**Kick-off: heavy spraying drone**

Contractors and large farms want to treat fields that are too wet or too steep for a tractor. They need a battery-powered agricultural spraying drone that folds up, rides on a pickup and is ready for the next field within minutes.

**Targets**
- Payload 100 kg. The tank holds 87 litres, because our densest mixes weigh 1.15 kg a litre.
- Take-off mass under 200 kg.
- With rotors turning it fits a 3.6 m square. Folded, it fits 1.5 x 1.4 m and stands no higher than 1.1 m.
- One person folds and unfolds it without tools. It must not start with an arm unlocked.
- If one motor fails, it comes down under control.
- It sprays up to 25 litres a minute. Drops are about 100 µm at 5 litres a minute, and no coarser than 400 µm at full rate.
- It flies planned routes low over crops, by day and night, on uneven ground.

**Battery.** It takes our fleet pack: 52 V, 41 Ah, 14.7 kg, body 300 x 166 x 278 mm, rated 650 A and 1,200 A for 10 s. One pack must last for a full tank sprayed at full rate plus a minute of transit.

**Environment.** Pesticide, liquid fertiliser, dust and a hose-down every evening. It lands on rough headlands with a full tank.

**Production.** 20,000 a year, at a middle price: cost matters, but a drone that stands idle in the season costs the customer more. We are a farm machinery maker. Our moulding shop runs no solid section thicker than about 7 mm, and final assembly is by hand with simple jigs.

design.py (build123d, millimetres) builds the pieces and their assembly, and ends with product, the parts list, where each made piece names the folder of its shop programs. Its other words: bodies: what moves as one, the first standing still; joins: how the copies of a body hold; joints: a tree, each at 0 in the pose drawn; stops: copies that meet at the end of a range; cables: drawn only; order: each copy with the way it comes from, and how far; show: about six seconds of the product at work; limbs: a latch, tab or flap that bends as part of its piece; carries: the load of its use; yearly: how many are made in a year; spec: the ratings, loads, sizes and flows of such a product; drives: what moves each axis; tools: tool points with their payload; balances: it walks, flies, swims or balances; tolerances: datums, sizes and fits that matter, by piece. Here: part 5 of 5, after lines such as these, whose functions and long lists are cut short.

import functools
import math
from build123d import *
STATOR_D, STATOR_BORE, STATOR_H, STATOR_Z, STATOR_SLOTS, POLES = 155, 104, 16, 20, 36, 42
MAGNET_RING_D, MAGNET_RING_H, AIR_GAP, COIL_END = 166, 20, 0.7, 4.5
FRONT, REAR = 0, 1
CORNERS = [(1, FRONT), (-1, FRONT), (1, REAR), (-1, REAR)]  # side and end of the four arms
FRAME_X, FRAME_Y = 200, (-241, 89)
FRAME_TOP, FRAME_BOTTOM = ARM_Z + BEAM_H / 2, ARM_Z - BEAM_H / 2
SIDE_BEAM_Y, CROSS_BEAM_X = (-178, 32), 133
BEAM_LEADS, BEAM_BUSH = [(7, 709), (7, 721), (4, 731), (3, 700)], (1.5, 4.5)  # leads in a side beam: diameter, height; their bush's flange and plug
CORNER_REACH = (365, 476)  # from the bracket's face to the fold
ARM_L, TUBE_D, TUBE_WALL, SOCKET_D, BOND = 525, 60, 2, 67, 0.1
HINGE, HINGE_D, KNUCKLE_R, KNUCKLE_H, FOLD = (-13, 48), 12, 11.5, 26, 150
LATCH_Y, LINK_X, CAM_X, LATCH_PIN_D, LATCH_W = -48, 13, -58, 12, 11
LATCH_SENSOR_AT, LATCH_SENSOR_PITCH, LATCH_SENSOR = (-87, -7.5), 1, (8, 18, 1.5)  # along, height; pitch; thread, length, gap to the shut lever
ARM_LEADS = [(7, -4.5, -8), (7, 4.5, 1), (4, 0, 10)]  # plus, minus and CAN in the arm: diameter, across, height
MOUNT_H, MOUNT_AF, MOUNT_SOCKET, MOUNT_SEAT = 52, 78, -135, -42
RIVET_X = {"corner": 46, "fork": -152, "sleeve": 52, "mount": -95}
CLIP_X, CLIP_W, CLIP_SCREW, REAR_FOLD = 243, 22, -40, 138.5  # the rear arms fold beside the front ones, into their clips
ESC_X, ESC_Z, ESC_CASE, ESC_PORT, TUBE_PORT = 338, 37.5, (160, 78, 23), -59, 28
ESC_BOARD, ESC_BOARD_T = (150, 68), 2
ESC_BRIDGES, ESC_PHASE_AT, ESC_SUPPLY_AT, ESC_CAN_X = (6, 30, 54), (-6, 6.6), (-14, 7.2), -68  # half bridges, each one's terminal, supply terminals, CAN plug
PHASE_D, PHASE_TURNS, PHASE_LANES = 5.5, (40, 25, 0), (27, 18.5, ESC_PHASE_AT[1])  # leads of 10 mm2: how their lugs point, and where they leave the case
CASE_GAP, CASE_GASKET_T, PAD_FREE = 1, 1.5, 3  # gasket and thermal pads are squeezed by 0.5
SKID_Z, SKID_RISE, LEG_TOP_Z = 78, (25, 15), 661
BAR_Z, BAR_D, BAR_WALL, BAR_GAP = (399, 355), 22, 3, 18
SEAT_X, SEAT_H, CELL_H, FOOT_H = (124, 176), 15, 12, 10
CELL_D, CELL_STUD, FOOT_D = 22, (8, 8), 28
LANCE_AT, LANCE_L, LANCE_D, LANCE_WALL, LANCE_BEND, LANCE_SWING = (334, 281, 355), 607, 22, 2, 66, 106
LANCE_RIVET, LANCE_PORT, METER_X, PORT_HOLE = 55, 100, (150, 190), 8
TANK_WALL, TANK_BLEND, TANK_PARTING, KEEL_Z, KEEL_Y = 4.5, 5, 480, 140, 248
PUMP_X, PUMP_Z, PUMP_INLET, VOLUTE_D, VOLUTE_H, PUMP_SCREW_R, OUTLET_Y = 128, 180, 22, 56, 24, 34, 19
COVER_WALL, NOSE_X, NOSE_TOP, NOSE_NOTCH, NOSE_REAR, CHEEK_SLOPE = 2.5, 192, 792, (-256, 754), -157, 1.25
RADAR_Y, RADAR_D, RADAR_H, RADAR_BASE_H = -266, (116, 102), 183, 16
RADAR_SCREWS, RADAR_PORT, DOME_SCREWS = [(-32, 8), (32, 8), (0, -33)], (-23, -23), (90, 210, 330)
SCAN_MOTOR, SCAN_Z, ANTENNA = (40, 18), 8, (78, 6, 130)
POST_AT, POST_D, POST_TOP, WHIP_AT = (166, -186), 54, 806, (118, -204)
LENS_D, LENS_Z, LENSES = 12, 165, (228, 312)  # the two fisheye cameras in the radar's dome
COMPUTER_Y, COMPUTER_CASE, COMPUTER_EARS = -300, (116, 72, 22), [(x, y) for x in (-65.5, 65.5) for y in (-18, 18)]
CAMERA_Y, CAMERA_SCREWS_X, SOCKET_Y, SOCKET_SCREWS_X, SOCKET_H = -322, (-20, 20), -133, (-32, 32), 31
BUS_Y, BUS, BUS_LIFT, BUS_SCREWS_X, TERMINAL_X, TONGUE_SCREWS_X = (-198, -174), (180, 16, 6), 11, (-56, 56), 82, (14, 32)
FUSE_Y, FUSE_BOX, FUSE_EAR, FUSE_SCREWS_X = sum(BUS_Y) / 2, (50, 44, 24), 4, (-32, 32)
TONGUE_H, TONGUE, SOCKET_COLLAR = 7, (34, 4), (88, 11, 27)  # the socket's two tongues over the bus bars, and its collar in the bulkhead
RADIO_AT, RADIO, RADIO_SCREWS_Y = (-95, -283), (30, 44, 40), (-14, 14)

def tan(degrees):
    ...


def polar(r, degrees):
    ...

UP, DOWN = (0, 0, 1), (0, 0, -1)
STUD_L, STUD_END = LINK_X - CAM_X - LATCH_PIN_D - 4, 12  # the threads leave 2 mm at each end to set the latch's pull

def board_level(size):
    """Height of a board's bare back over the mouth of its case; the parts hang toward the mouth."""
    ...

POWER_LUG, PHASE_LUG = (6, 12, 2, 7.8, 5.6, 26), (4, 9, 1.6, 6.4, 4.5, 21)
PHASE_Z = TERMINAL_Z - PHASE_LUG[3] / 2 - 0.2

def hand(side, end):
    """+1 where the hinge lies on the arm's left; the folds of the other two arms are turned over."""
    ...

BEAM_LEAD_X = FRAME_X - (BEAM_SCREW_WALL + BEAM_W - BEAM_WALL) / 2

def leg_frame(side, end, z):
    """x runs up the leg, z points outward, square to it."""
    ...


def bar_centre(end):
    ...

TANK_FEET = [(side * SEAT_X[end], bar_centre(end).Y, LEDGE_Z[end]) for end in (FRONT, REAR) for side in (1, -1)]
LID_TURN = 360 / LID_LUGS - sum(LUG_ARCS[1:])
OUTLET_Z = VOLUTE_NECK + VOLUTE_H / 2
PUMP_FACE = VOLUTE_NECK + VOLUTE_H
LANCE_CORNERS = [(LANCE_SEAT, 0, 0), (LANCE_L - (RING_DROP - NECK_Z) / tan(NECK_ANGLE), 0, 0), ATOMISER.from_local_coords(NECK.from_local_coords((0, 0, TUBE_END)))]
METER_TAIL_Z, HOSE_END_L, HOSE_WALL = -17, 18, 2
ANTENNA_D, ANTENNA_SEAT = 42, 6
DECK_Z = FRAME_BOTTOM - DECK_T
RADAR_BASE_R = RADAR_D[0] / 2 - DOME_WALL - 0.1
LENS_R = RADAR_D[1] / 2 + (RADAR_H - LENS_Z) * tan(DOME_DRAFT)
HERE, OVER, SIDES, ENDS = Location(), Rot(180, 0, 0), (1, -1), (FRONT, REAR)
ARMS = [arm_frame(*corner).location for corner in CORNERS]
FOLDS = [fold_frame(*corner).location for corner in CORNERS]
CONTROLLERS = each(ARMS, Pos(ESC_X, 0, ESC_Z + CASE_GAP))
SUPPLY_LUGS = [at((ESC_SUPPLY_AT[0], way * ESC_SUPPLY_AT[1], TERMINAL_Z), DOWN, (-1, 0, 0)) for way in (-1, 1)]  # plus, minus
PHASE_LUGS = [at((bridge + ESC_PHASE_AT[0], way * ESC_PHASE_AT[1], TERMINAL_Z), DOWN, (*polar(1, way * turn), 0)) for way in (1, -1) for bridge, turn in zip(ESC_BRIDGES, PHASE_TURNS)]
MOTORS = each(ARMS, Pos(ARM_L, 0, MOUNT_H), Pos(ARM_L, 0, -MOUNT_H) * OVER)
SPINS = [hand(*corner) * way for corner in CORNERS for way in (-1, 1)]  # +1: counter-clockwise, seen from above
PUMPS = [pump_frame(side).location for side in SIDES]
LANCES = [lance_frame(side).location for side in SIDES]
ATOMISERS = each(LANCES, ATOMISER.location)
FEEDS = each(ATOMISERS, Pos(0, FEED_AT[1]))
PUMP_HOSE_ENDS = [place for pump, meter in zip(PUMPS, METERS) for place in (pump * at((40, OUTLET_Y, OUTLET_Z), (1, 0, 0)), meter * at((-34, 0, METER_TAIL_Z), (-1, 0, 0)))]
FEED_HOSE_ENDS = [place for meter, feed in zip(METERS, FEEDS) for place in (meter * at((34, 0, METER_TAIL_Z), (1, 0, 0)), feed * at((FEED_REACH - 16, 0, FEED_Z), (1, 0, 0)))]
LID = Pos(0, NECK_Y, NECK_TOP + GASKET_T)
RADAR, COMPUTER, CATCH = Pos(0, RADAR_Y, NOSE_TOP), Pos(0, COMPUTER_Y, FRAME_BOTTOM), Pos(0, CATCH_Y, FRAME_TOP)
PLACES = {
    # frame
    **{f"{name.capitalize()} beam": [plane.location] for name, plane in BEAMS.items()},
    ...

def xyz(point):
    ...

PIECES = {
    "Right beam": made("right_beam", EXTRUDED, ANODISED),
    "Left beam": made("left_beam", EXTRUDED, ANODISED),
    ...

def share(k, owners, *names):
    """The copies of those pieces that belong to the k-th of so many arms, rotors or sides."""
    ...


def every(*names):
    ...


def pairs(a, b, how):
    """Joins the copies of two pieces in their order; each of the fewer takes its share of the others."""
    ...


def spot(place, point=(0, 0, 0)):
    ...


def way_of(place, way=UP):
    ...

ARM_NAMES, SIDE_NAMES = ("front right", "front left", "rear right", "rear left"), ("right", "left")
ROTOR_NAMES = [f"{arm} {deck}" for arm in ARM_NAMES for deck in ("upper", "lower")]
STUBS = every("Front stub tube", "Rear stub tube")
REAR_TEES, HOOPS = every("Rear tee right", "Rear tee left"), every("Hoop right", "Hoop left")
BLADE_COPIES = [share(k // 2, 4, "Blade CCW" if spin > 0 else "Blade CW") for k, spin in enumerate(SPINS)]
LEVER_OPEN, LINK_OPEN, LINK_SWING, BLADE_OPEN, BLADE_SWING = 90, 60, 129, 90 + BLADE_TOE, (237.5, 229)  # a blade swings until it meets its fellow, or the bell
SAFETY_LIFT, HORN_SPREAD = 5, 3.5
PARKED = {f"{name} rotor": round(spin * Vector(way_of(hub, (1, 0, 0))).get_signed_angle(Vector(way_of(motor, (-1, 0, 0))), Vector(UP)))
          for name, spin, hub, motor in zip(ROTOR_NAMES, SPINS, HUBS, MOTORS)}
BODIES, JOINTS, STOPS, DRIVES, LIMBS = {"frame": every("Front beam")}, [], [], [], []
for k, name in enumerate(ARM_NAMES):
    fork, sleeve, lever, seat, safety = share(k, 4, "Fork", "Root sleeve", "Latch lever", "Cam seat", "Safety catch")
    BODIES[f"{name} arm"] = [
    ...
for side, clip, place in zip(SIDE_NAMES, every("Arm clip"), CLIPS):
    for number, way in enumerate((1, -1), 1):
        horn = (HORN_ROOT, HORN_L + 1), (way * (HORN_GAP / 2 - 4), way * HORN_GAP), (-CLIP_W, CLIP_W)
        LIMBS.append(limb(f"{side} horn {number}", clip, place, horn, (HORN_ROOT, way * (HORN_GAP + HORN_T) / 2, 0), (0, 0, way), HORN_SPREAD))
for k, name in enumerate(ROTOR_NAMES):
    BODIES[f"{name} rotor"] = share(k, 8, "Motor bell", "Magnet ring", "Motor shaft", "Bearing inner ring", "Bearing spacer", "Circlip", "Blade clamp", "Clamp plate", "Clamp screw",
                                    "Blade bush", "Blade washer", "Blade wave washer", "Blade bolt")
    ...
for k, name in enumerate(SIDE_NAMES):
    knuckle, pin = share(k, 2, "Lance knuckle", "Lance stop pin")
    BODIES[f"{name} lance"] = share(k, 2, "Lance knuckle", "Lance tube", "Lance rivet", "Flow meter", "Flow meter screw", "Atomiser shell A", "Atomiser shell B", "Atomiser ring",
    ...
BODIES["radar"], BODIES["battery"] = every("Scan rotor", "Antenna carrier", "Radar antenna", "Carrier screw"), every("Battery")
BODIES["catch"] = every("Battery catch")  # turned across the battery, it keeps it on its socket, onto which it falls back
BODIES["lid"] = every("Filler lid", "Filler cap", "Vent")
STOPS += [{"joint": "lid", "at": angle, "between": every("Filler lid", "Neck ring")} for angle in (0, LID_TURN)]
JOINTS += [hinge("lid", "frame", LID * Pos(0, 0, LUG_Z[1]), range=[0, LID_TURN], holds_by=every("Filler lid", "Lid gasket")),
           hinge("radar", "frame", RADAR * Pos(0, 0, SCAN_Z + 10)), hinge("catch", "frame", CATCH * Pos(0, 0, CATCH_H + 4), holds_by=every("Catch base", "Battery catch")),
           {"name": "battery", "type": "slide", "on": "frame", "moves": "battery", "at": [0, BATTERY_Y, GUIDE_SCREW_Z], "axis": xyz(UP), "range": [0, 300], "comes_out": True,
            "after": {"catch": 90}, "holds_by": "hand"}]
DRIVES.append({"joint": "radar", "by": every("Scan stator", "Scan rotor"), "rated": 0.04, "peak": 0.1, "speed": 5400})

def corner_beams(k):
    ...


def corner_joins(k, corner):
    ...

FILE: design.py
JOINS = [
    *([stub, part, "glue"] for stub, corner, fork in zip(STUBS, ARM_NAMES, every("Fork")) for part in (f"Corner {corner}-1", fork)),
    *(join for k, name in enumerate(ARM_NAMES) for join in corner_joins(k, f"Corner {name}-1")),
    *([bush, beam, "press"] for k, beam in enumerate(every("Right beam", "Left beam")) for bush in share(k, 2, "Beam bush")),
    *pairs("Hinge pin", "Fork", "press"), *pairs("Hinge pin circlip", "Hinge pin", "snap"), *pairs("Cam seat", "Fork", "glue"),
    *pairs("Controller tray", "Arm tube", "glue"), *pairs("Controller gasket", "Controller tray", "glue"), *pairs("Lead seal", "Controller case", "press"),
    *pairs("Supply terminal", "Controller board", "solder"), *pairs("Phase terminal", "Controller board", "solder"),
    *pairs("Arm tube", "Root sleeve", "glue"), *pairs("Arm tube", "Motor mount", "glue"),
    *pairs("Controller pad", "Controller case", "glue"), *pairs("Computer pad", "Computer case", "glue"),
    *([clip, tube, "clamp"] for clip, tube in zip(every("Arm clip"), every("Arm tube"))),
    *pairs("Stator", "Motor base", "glue"), *pairs("Bearing outer ring", "Motor base", "press"), *pairs("Bearing inner ring", "Motor shaft", "press"),
    *pairs("Magnet ring", "Motor bell", "glue"), *pairs("Motor shaft", "Motor bell", "press"), *pairs("Circlip", "Motor shaft", "snap"),
    *([part, hoop, "glue"] for k, hoop in enumerate(HOOPS) for part in (*share(k, 2, "Front leg socket", "Rear leg socket", "Front tee"), REAR_TEES[k])),
    *([guard, hoop, "press"] for k, hoop in enumerate(HOOPS) for guard in share(k, 2, "Leg guard")),
    *pairs("Neck ring", "Tank", "weld"), *pairs("Tank foot", "Tank", "weld"), *pairs("Volute", "Tank", "weld"), *pairs("Drain boss", "Tank", "weld"),
    *pairs("Foot insert", "Tank foot", "press"), *pairs("Vent", "Filler lid", "snap"), *pairs("Filler cap", "Filler lid", "snap"),
    *pairs("Feed tube", "Feed cone", "glue"), *pairs("Lance tube", "Lance knuckle", "glue"), *pairs("Lance grommet", "Lance tube", "press"),
    *([end, tail, "press"] for k in range(2) for end, tail in zip(share(k, 2, "Pump hose end", "Feed hose end"), share(k, 2, "Volute", "Flow meter", "Flow meter", "Feed tube"))),
    *pairs("Pump hose clip", "Pump hose end", "clamp"), *pairs("Feed hose clip", "Feed hose end", "clamp"), *pairs("Cable grip", "Root sleeve", "snap"),
    *([pin, tee, "press"] for pin, tee in zip(every("Lance stop pin"), REAR_TEES)),
    *pairs("Antenna post", "Nose cover", "weld"), *pairs("Satellite antenna", "Antenna post", "glue"), *pairs("Radar antenna", "Antenna carrier", "glue"),
    *pairs("Fisheye camera", "Radar dome", "glue"),
    *pairs("Bumper", "Side cover", "press"), *pairs("Cable bush", "Radar bracket", "press"),
]


# ---------------------------------------------------------------- the product: order of assembly

def place_of(copy):
    name, number = copy.rsplit("-", 1)
    return PLACES[name][int(number) - 1]


def put(copies_, way=None, travel=60):
    """One step; way is the side that the copies come from."""
    return [{"put": [copies_] if isinstance(copies_, str) else copies_} | ({"from": xyz(way), "travel": travel} if way else {})]


def along_own(copies_, way=UP, travel=60):
    """A step for each set of copies that come from the same side, given in their own axes."""
    sets = {}
    for copy in copies_:
        sets.setdefault(tuple(round(v, 3) + 0 for v in way_of(place_of(copy), way)), []).append(copy)
    return [step for group in sets.values() for step in put(group, way_of(place_of(group[0]), way), travel)]


def aside(name, steps, way, travel):
    """Builds a group on the bench and puts it in."""
    return [{"group": name, "steps": steps}, *put(f"@{name}", way, travel)]


def motor_steps(k):
    def own(*names):
        return share(k, 8, *names)

    out, (low, high) = way_of(MOTORS[k]), zip(own("Bearing outer ring"), own("Bearing inner ring"))
    back = -Vector(out)
    bell = [*put(own("Motor bell")), *put(own("Magnet ring"), back, 30), *put(own("Motor shaft"), out, 80)]
    motor = [*put(own("Motor base")), *put(list(low), back, 30), *put(own("Bearing spacer"), out, 40), *put(list(high), out, 20), *put(own("Stator"), out, 30),
             *aside(f"{ROTOR_NAMES[k]} bell", bell, out, 60), *put(own("Circlip"), back, 20)]
    return [*aside(f"{ROTOR_NAMES[k]} motor", motor, out, 40), *along_own(own("Motor screw"), travel=20)]


def rotor_steps(k):
    def own(*names):
        return share(k, 8, *names)

    out, washers = way_of(MOTORS[k]), own("Blade washer")
    layers = (own("Blade clamp"), own("Clamp screw"), own("Blade bush"), washers[:2], *BLADE_COPIES[k][::-SPINS[k] * (-1) ** k], washers[2:],
              own("Blade wave washer"), own("Clamp plate"), own("Blade bolt"))
    return [step for layer in layers for step in put(layer, out, 45)]


def arm_steps(k):
    def own(*names):
        return share(k, 4, *names)

    out, name = Vector(way_of(ARMS[k], (1, 0, 0))), ARM_NAMES[k]
    clip = [*put(share(k, 2, "Arm clip"), out, 300), *along_own(share(k, 2, "Clip screw", "Clip nut"), travel=25)] if k < 2 else []
    board = [*put(own("Controller board")), *put(own("Supply terminal", "Phase terminal"), DOWN, 15)]
    case = [*put(own("Controller case")), *put(own("Controller pad"), DOWN, 25), *aside(f"{name} board", board, DOWN, 25), *put(own("Controller board screw"), DOWN, 25),
            *put(own("Lead seal"), DOWN, 20), *put(own("Supply lug", "Phase lug"), DOWN, 15), *put(own("Supply screw", "Phase screw"), DOWN, 20)]
    arm = [*put(own("Arm tube")), *put(own("Root sleeve"), -out, 80), *put(own("Cable grip"), -out, 30), *clip, *put(own("Motor mount"), out, 100), *along_own(own("Arm rivet"), travel=15),
           *put(own("Controller tray"), UP, 30), *put(own("Controller gasket"), UP, 10), *aside(f"{name} controller", case, UP, 30),
           *put(own("Controller strap"), DOWN, 75), *put(own("Controller screw"), DOWN, 25), *motor_steps(2 * k), *motor_steps(2 * k + 1)]
    outward, (link_pin, cam_pin) = Vector(way_of(FOLDS[k], (0, 1, 0))), own("Link pin", "Cam pin")
    lever, unhook = [*put(own("Latch lever")), *along_own([cam_pin], DOWN, 30)], [xyz(-out * STUD_END), xyz(-outward * 30)]
    hinged = [*put(own("Fork")), {"put": own("Cam seat"), "path": [xyz(-out * 6), xyz(-outward * 30)]},
              *aside(f"{name} arm", arm, out, 60), *put(own("Hinge washer"), outward, 30), *put(own("Hinge pin"), UP, 80),
              *put(own("Hinge pin washer"), DOWN, 10), *put(own("Hinge pin circlip"), DOWN, 10),
              *along_own([link_pin], DOWN, 30), {"put": own("Latch stud"), "path": unhook}, {"group": f"{name} lever", "steps": lever}, {"put": [f"@{name} lever"], "path": unhook},
              {"put": own("Latch sensor"), "path": [xyz(outward * 25), xyz(-out * 110)]},  # from inside, until it has its gap to the lever
              *put(own("Safety catch"), -outward, 35), *along_own(own("Safety catch screw"), travel=22)]
    return [*put(STUBS[k], out, 75), *aside(f"{name} arm with its fork", hinged, out, 95), *along_own(own("Stub rivet"), travel=15)]


def bar_steps(end, bar, radar):
    steps = [*put(bar), *put(radar, DOWN, 20), *(step for name in ("Bar radar screw", "Tank seat") for step in put(share(end, 2, name), UP, 35))]
    return aside(f"{bar} with its radar", steps, (0, 2 * end - 1, 0), 330)


def hoop_steps(k):
    def own(*names):
        return share(k, 2, *names)

    legs = [leg_frame(SIDES[k], end, LEG_TOP_Z).x_dir for end in ENDS]
    hoop = [*put(HOOPS[k]), *({"put": [guard], "along": HOOPS[k]} for guard in own("Leg guard")),
            *put(own("Front tee"), legs[FRONT], 340), *put(REAR_TEES[k], legs[REAR], 450), *put(own("Front leg socket"), legs[FRONT], 95), *put(own("Rear leg socket"), legs[REAR], 95),
            *along_own(own("Leg rivet"), travel=15), *put(own("Lance stop pin"), UP, 15)]
    return [*aside(f"{SIDE_NAMES[k]} hoop", hoop, (SIDES[k], 0, 0), 80), *along_own(own("Bar bolt"), travel=42), *along_own(own("Bar nut"), travel=12)]


def spray_steps(k):
    def own(*names):
        return share(k, 2, *names)

    name, axis, across = SIDE_NAMES[k], Vector(way_of(PUMPS[k])), Vector(way_of(ATOMISERS[k], (0, 1, 0)))
    pump = [*put(own("Pump motor", "Pump spindle")), *put(own("Pump seal"), -axis, 20), *put(own("Impeller"), -axis, 20), *put(own("Impeller nut"), -axis, 15)]
    feed = [*put(own("Feed cone")), {"put": own("Feed tube"), "path": [way_of(FEEDS[k], (-27.5, 0, 0)), [0, 0, -35]]}]
    lance = [*put(own("Lance tube")), *along_own(own("Lance knuckle"), (-1, 0, 0), 60), *put(own("Lance rivet"), UP, 15), *put(own("Flow meter"), DOWN, 20), *put(own("Flow meter screw"), UP, 35),
             *put(own("Lance grommet"), UP, 10), *put(own("Atomiser shell B"), -across, 40), *put(own("Atomiser motor", "Atomiser spindle"), across, 60), *put(own("Atomiser shell A"), across, 40), *put(own("Shell screw"), across, 15),
             *put(own("Atomiser ring"), DOWN, 60), *aside(f"{name} feed", feed, DOWN, 50), *put(own("Feed cone screw"), DOWN, 50),
             *put(own("Atomiser disc"), DOWN, 30), *put(own("Disc nut"), DOWN, 15)]
    springs = [step for spring in own("Lance spring") for step in put(spring, UP, 10)]
    return [*aside(f"{name} pump", pump, axis, 30), *put(own("Pump screw"), axis, 25), *aside(f"{name} lance", lance, UP, 20),
            *put(own("Lance shim"), UP, 10), *springs, *put(own("Lance pivot"), UP, 35),
            *along_own(own("Pump hose end", "Feed hose end"), travel=24), *along_own(own("Pump hose clip", "Feed hose clip"), travel=17)]


def stacked(way, travel, *names):
    return [step for name in names for step in put(every(name), way, travel)]


TANK_STEPS = [*put("Tank-1"), *put("Neck ring-1", UP, 20), *stacked(DOWN, 20, "Tank foot", "Foot insert", "Load cell", "Drain boss", "Drain plug"), *along_own(every("Volute"), travel=15)]
COMPUTER_STEPS = [*put("Computer case-1"), *stacked(DOWN, 25, "Computer pad", "Flight board", "Flight board screw")]
DECK_STEPS = [*put("Deck-1"), *stacked(DOWN, 30, "Camera", "Whip antenna", "Fuse box", "Fuse box screw"),
              *stacked(UP, 25, "Camera screw", "Whip nut", "Bus bar", "Bus bar screw", "Battery socket", "Tongue screw", "Radio"),
              *put(every("Cable lug")[::2], UP, 25), *put(every("Cable lug")[1::2], UP, 25), *stacked(UP, 25, "Terminal screw"),
              *aside("computer", COMPUTER_STEPS, UP, 30), *stacked(DOWN, 20, "Computer screw", "Socket screw", "Radio screw")]
BEAM_STEPS = [step for k, beam in enumerate(every("Right beam", "Left beam")) for step in aside(f"{beam} with its bushes", [*put(beam), *along_own(share(k, 2, "Beam bush"), DOWN, 10)], UP, 90)]
FRAME_STEPS = [*put("Front beam-1"), *put(every("Corner front right", "Corner front left"), (0, -1, 0), 80), *BEAM_STEPS,
               *put(every("Corner rear right", "Corner rear left"), (0, 1, 0), 80), *put("Rear beam-1", UP, 90),
               *along_own(every("Corner screw"), travel=20), *along_own(every("Dowel"), DOWN, 20),
               *along_own(every("Battery guide"), travel=20), *along_own(every("Guide screw"), travel=35), *stacked((0, -1, 0), 20, "Radar bracket", "Bracket screw"), *put("Cable bush-1", DOWN, 8),
               *aside("deck", DECK_STEPS, DOWN, 60), *stacked(DOWN, 20, "Deck screw"), *stacked(UP, 120, "Bulkhead", "Bulkhead screw")]
COVER_STEPS = [*put("Nose cover-1"), *stacked(UP, 30, "Antenna post", "Satellite antenna")]
RADAR_STEPS = [*put("Radar base-1"), *put(every("Scan stator", "Scan rotor"), UP, 20), *stacked(DOWN, 20, "Scan motor screw")]
DOME_STEPS = [*put("Radar dome-1"), *along_own(every("Fisheye camera"), travel=12)]
LID_STEPS = [{"group": "lid", "steps": [*put("Filler lid-1"), *stacked(UP, 20, "Vent", "Filler cap")]},
             {"put": ["@lid"], "turn": {"at": spot(LID), "axis": xyz(UP), "angle": LID_TURN - 10}, "from": xyz(UP), "travel": 30}]
ORDER = [
    *TANK_STEPS, *bar_steps(FRONT, "Front bar-1", "Terrain radar-1"), *bar_steps(REAR, "Rear bar-1", "Rear radar-1"), *stacked(DOWN, 46, "Tank screw"), *hoop_steps(0), *hoop_steps(1),
    *aside("frame", FRAME_STEPS, UP, 200), *along_own(every("Leg screw"), travel=20),
    *(step for k in range(4) for step in arm_steps(k)), *spray_steps(0), *spray_steps(1),
    *aside("nose cover", COVER_STEPS, (0, -1, 0.3), 200), *along_own(every("Cover screw"), travel=15), *aside("radar", RADAR_STEPS, UP, 20),
    *stacked(UP, 40, "Radar screw", "Antenna carrier", "Carrier screw", "Radar antenna"), *aside("dome", DOME_STEPS, UP, 170), *along_own(every("Dome screw"), travel=12),
    *stacked(UP, 40, "Side cover", "Side cover screw"), *along_own(every("Bumper"), travel=10),
    *stacked(UP, 90, "Strainer", "Lid gasket"), *LID_STEPS,
    *(step for k in range(8) for step in rotor_steps(k)), *put("Battery-1", UP, 300), *put(every("Catch base", "Battery catch"), UP, 30), *stacked(UP, 30, "Catch screw"),
]



def cable(d, finish, *stretches):
    """A cable round a line of corners, each stretch of which is (body, place, points); it bends at 3.2 diameters."""
    corners = [(body, Vector(spot(place, point))) for body, place, points in stretches for point in points]
    runs = [b - a for (_, a), (_, b) in zip(corners, corners[1:])]
    through = [(*corners[0], runs[0])]
    for (body, point), before, after in zip(corners[1:], runs, runs[1:]):
        lead = max(3.2 * d * tan(before.get_angle(after) / 2), 2)
        through += [(body, point - before.normalized() * lead, before), (body, point + after.normalized() * lead, after)]
    through.append((*corners[-1], runs[-1]))
    return {"d": d, "finish": finish, "through": [[body, xyz(point), xyz(way.normalized())] for body, point, way in through]}


def on_frame(side, *points):
    return "frame", HERE, [(side * x, y, z) for x, y, z in points]


def from_computer(x):
    """Out of the flight computer's notch and over the front beam."""
    low, y = FRAME_BOTTOM + 3.5, FRAME_Y[FRONT] - 14
    return (x, y - 26, low), (x, y, low), (x + 58, y, FRAME_TOP + 9), (x + 62, y + 50, FRAME_TOP + 9)


def down_the_arm(k, lead):
    """From the corner's socket, in two loose turns that pay out 120 mm for the fold, and up into the controller."""
    (_, across, height), start = ARM_LEADS[lead], 34 - CORNER_REACH[CORNERS[k][1]]
    first = 120 * lead + 90 * hand(*CORNERS[k]) - 30
    turns = [(RIVET_X["fork"] + 16 * step, *polar(23, first + 60 * step)) for step in range(-8, 4)]
    if lead < 2:
        x, y, z = spot(Pos(ESC_X, 0, ESC_Z + CASE_GAP) * SUPPLY_LUGS[lead], barrel_end(POWER_LUG))
        rise = [(x - 19.5 - (z - height) * tan(15), across, height), (x - 19.5, 0.8 * y, z), (x, y, z)]
    else:
        rise = [(ESC_X + ESC_CAN_X, across, height), (ESC_X + ESC_CAN_X, across, BOARD_FACE)]
    return ("frame", ARMS[k], [(start, 0, height), *turns, (-55, across, height)]), (f"{ARM_NAMES[k]} arm", ARMS[k], [(-2, across, height), *rise])


def barrel_end(lug, beyond=0):
    return lug[-1] + beyond, 0, lug[3] / 2 + 0.2


def from_the_bar(pole, upper, straight):
    """Out of the upper or the lower lug at the end of a bus bar."""
    z = FRAME_BOTTOM + BUS_LIFT + BUS[2] + POWER_LUG[2] + (2 * upper - 1) * barrel_end(POWER_LUG)[2]
    return [(TERMINAL_X + POWER_LUG[-1] + x, BUS_Y[pole], z) for x in (0, straight)]


def through_the_beam(lead):
    height = BEAM_LEADS[lead][1]
    return (BEAM_LEAD_X, -205, height), (BEAM_LEAD_X, SIDE_BEAM_Y[1] + 6, height), (BEAM_LEAD_X - 6, 64, height)


BLACK, RED = "black rubber", "red rubber"
BOARD_FACE = ESC_Z + CASE_GAP + board_level(ESC_CASE) - ESC_BOARD_T
FUSE_X, FUSE_Z, RADIO_SIDE, RADIO_TOP = FUSE_BOX[0] / 2, DECK_Z - 16, -RADIO_AT[0] - RADIO[0] / 2, FRAME_BOTTOM + RADIO[2]
CABLES = []
for k, (side, end) in enumerate(CORNERS):
    if end == FRONT:
        feeds = [(*from_the_bar(0, False, 12), (157, BUS_Y[0], 709)), (*from_the_bar(1, False, 10), (146, -181, 718)), (*from_computer(38), (150, -192, 728)), (*from_computer(36), (150, -196, 722))]
    else:
        feeds = [(*from_the_bar(0, True, 12), *through_the_beam(0)), (*from_the_bar(1, True, 19), (140, -205, BEAM_LEADS[1][1]), *through_the_beam(1)),
                 (*from_computer(33), (150, -205, BEAM_LEADS[2][1]), *through_the_beam(2)), (*from_computer(31), (150, -209, BEAM_LEADS[3][1]), *through_the_beam(3))]
    for lead, finish in enumerate((RED, BLACK, BLACK)):
        CABLES.append(cable(ARM_LEADS[lead][0], finish, on_frame(side, *feeds[lead]), *down_the_arm(k, lead)))
    x, z = LATCH_SENSOR_AT
    stub = [(50 - CORNER_REACH[end], -10, z), (x, -12, z), (x, LATCH_Y + sum(LATCH_SENSOR[1:]), z)]
    CABLES.append(cable(BEAM_LEADS[3][0], BLACK, on_frame(side, *feeds[3]), ("frame", FOLDS[k], stub)))
    motor, sill, coil = ARM_L - ESC_X, PHASE_Z, MOUNT_H + STATOR_Z - COIL_END - ESC_Z - CASE_GAP
    for number, lug in enumerate(PHASE_LUGS):  # phase leads, through the air inlets of the motors' bases
        phase, way = number % 3, (1, -1)[number // 3]
        lane, shift, turn = way * PHASE_LANES[phase], 6.5 * (1 - phase), PHASE_TURNS[phase]
        start = spot(lug, barrel_end(PHASE_LUG))
        inside = [start, *([(start[0] + abs(lane - start[1]) / tan(turn), lane, sill)] if turn else []), (ESC_CASE[0] / 2 + 8, lane, sill)]
        if way > 0:
            rest = [(motor - 67, 9 + shift, sill), (motor - 67, 9 + shift, coil)]
        else:
            x, y = polar(67, 240)
            x, y = motor + x - 0.87 * shift, y + 0.5 * shift
            rest = [(x + 2 * shift - 14, y + shift, -16), (x, y, -64), (x, y, -coil - 2 * (ESC_Z + CASE_GAP))]
        CABLES.append(cable(PHASE_D, BLACK, (f"{ARM_NAMES[k]} arm", CONTROLLERS[k], [*inside, *rest])))
for k, side in enumerate(SIDES):
    lance, (post_x, post_y), meter = f"{SIDE_NAMES[k]} lance", POST_AT, sum(METER_X) / 2
    neck = Vector(LANCE_CORNERS[2]) - Vector(LANCE_CORNERS[1])
    flank = [(FUSE_X, FUSE_Y + 12, FUSE_Z), (150, -170, FUSE_Z), (222, -118, 590), (242, -60, 500)]
    over_hinge = [(246, 150, 455), (305, 262, 425)]
    CABLES += [
        cable(4, (RED, BLACK)[k], on_frame(side, (2.5, SOCKET_Y, FRAME_BOTTOM), (2.5, SOCKET_Y, FUSE_Z), (2.5, FUSE_Y + FUSE_BOX[1] / 2, FUSE_Z))),
        cable(3, BLACK, on_frame(side, *from_computer(28), (125, -196, 738), (post_x, post_y, 738), (post_x, post_y, POST_TOP - ANTENNA_SEAT))),
        cable(3, BLACK, on_frame(1, (RADIO_AT[0] + 8 * side, RADIO_AT[1] + 18, RADIO_TOP), (RADIO_AT[0] + 8 * side, RADIO_AT[1] + 18, 764), (RADIO_AT[0] + 14 * side, -226, 764)),
              on_frame(side, (*WHIP_AT, 764), (*WHIP_AT, DECK_Z + 11))),
        cable(5, BLACK, on_frame(side, *flank, (240, 150, 385), (226, 225, 280), (205, 372, PUMP_Z + 7)), ("frame", PUMPS[k], [(0, 0, 132), (0, 0, PUMP_FACE + 56)])),
        cable(4, BLACK, on_frame(side, *flank, *over_hinge),
              (lance, LANCES[k], [(45, 0, 50), (LANCE_PORT, 0, 34), (LANCE_PORT, 0, -6.5), (122, 0, -6.5), (140, 6, 0), (205, 6, 0), (240, 0, 0), LANCE_CORNERS[1],
                                  Vector(LANCE_CORNERS[2]) + neck.normalized() * 23])),
        cable(3, BLACK, on_frame(side, *flank, *over_hinge), (lance, LANCES[k], [(50, side * 8, 45), (115, side * 30, 0), (meter - 15, side * 30, -28), (meter, side * 13, -28)])),
        # hoses from pump to flow meter, and from there to the feed tube
        cable(16, BLACK, ("frame", PUMP_HOSE_ENDS[2 * k], [(0, 0, HOSE_END_L), (0, 0, 70)]), on_frame(side, (330, 270, 280)), (lance, PUMP_HOSE_ENDS[2 * k + 1], [(0, 0, 80), (0, 0, HOSE_END_L)])),
        cable(12, BLACK, (lance, FEED_HOSE_ENDS[2 * k], [(0, 0, HOSE_END_L), (0, 0, 236)]), (lance, FEED_HOSE_ENDS[2 * k + 1], [(0, 0, 40), (0, 0, HOSE_END_L)]))]
for (side, end), (x, y, z) in zip(CORNERS, TANK_FEET):  # load cells to the radar on their bar
    z, out = z - FOOT_H - CELL_H / 2, y + (2 * end - 1) * 19
    CABLES.append(cable(2.5, BLACK, on_frame(side, (abs(x) - CELL_D / 2, y, z), (abs(x) - 40, y, z), (40, out, z - 4), (16, out, z - 10), (16, out, BAR_Z[end] - BAR_D / 2))))
for side, angle in zip((-1, 1), LENSES):  # fisheye cameras: down the dome's wall, clear of the antenna, and on to the radio
    x, y = RADAR_PORT[0] + 1.6 * side, RADAR_PORT[1] - 1.6 * side
    inside = [(*polar(LENS_R - 5, angle), LENS_Z - LENS_D / 2), (*polar(RADAR_BASE_R - 6, angle), SCAN_Z + 3), (x, y, SCAN_Z + 3), (x, y, -45)]
    CABLES.append(cable(1.5, BLACK, ("frame", RADAR, inside), on_frame(1, *((RADIO_AT[0] + 5 * side, RADIO_AT[1] - 12, z) for z in (NOSE_TOP - 45, RADIO_TOP)))))
FRONT_BAR_Y, NOTCH_Z, NOTCH_Y = bar_centre(FRONT).Y, FRAME_BOTTOM + 3.5, COMPUTER_Y + 25

CABLES += [
    cable(4, BLACK, on_frame(1, *from_computer(19), (20, -205, 735), (0, -182, 704), (0, SOCKET_Y - 19 - SOCKET_COLLAR[1], 704))),
    cable(4, BLACK, on_frame(1, (8, NOTCH_Y - 6, NOTCH_Z), (8, -252, NOTCH_Z), (8, -252, FUSE_Z - 6), (8, FUSE_Y - FUSE_BOX[1] / 2, FUSE_Z))),
    cable(3, BLACK, on_frame(-1, (9, NOTCH_Y, NOTCH_Z), (9, -254, NOTCH_Z), (9, -254, 716), (-RADAR_PORT[0], RADAR_Y + RADAR_PORT[1], 745)),
          ("frame", RADAR, [(*RADAR_PORT, SCAN_Z + 3), (-14, -14, SCAN_Z + 3)])),
    cable(3, BLACK, on_frame(-1, (4, NOTCH_Y, NOTCH_Z), (4, -250, NOTCH_Z), (4, -250, 658), (4, CAMERA_Y + 12, 658))),
    cable(2.5, BLACK, on_frame(-1, (7, CAMERA_Y + 12, 664), (7, -258, 664), (7, -258, 697), (62, -258, 697), (RADIO_SIDE, -268, 697))),
    cable(3, BLACK, on_frame(-1, (24, NOTCH_Y, NOTCH_Z), (24, -254, NOTCH_Z), (64, -254, 691), (RADIO_SIDE, -268, 691))),
    cable(5, BLACK, on_frame(1, (3, NOTCH_Y - 6, NOTCH_Z), (3, -250, NOTCH_Z), (3, -250, 630), (40, -250, 590), (22, -246, 510), (26, -245, 440), (26, -245, BAR_Z[FRONT] - BAR_D / 2))),
    cable(6, BLACK, on_frame(1, (100, FRONT_BAR_Y + 4, 352), (175, FRONT_BAR_Y + 4, 348), (228, -190, 378), (232, 200, 325), (200, 305, 318), (100, 295, 322), (62, 295, 322)))]


# ---------------------------------------------------------------- the product

def setting(kind, value):
    """The same value for all joints or limbs of a kind."""
    return {joint["name"]: value for joint in JOINTS + LIMBS if kind in joint["name"].split()}


TUCK = 16  # the front arms' blades are turned in by so much, out of the rear arms' way
TUCKS = [-TUCK * CORNERS[k // 2][0] * spin if k < 4 else 0 for k, spin in enumerate(SPINS)]
RUNNING = {name: 1080 + angle + tuck for (name, angle), tuck in zip(PARKED.items(), TUCKS)} | setting("disc", 2160) | setting("impeller", 2160) | setting("radar", 720)
SHOW = [{"move": setting("blade", BLADE_OPEN) | setting("lance", LANCE_SWING), "seconds": 1.2},
        {"move": RUNNING, "seconds": 2.4, "steady": True},
        {"move": setting("blade", 0) | setting("lance", 0) | setting("safety", SAFETY_LIFT), "seconds": 0.7},
        {"move": setting("lever", LEVER_OPEN), "seconds": 0.3},
        {"move": setting("link", LINK_OPEN) | setting("safety", 0), "seconds": 0.3},
        {"move": {f"{name} arm": FOLD for name in ARM_NAMES[:2]} | setting("horn", HORN_SPREAD), "seconds": 0.8},
        {"move": {f"{name} arm": REAR_FOLD for name in ARM_NAMES[2:]}, "seconds": 0.8},
        {"move": setting("horn", 0), "seconds": 0.2}]

product = {
    "name": "Folding coaxial spraying drone",
    "yearly": 20000,
    "pieces": PIECES,
    "bodies": BODIES,
    "joins": JOINS,
    "joints": JOINTS,
    "stops": STOPS,
    "limbs": LIMBS,
    "drives": DRIVES,
    "tolerances": {"together": [[f"Corner {name}", beam] for k, name in enumerate(ARM_NAMES) for beam in corner_beams(k)]},
    "tools": [{"on": "Tank-1", "at": [0, 100, TANK_PARTING], "payload_kg": 100}],
    "balances": True,
    # 52 V, 650 A (1200 A for 10 s): battery with its own protection, socket, its tongues of 136 mm2, two bus bars of 96 mm2 that feed both ways.
    #   At 175 kg the drone takes 475 A in hover, 640 A with all motors at their rating, and 940 A with all rotors at their speed cap. From a lug of its own,
    #   a red and a black core of 16 mm2 to the screw terminals of each arm's twin controller (114 A in hover, 156 A rated, 230 A peak), which measures each phase, limits it to 190 A and caps the rotors at 2000 rpm;
    #   three phase leads of 10 mm2 from its terminals to each motor, which has no encoder or brake.
    # 52 V, 30 A: a red and a black core of 4 mm2 from the socket's fused outlet to the fuse box; from there, each lead with its own fuse and a CAN pair:
    #   two pump motors and two atomiser motors (4 A each) and two flow meters with their valves (0.1 A), which hold their own drivers;
    #   the flight board (1.5 A), which also reads the battery's data from the socket. Each of its rails has a converter of its own, which limits its current:
    # 24 V, two rails of 0.6 and 0.5 A in one lead with CAN: terrain radar, and on from there the rear radar; these two read the four load cells;
    # 24 V, 0.55 A with CAN: scan motor and radar antenna;
    # 24 V, 0.85 A: the camera, and the radio, which feeds the two fisheye cameras, and has the two whips;
    # 5 V, 1 A: the board's own logic; through a resettable fuse the four latch sensors, which must all read shut before the motors start; and 3.3 V for the two satellite antennas.
    # A CAN lead runs to each controller. There is no stop button: the radio link stops the drives, and the battery's own switch cuts the supply.
    # Leads to one side share a sleeve, and the plugs of the thin leads aren't drawn
    "cables": CABLES,
    "order": ORDER,
    "show": SHOW,
    "carries": [{"on": ["Tank-1"], "newtons": 1000}],
    "spec": {
        "grams": 75000, "volts": 52, "size": [1820, 1840, 975],
        "loads": [{"on": "Motor mount-1", "newtons": 790, "way": xyz(UP), "at": spot(ARMS[0], (ARM_L, 0, 0))}],  # what an arm is sized for: 1.8 times its share of 175 kg; the speed cap keeps its thrust to 684
        "flows": [{"of": "water", "bar": 2, "in": spot(pump, (0, 0, -2)), "out": spot(pump, (58, OUTLET_Y, OUTLET_Z)), "bore": 8} for pump in PUMPS],
    },
}
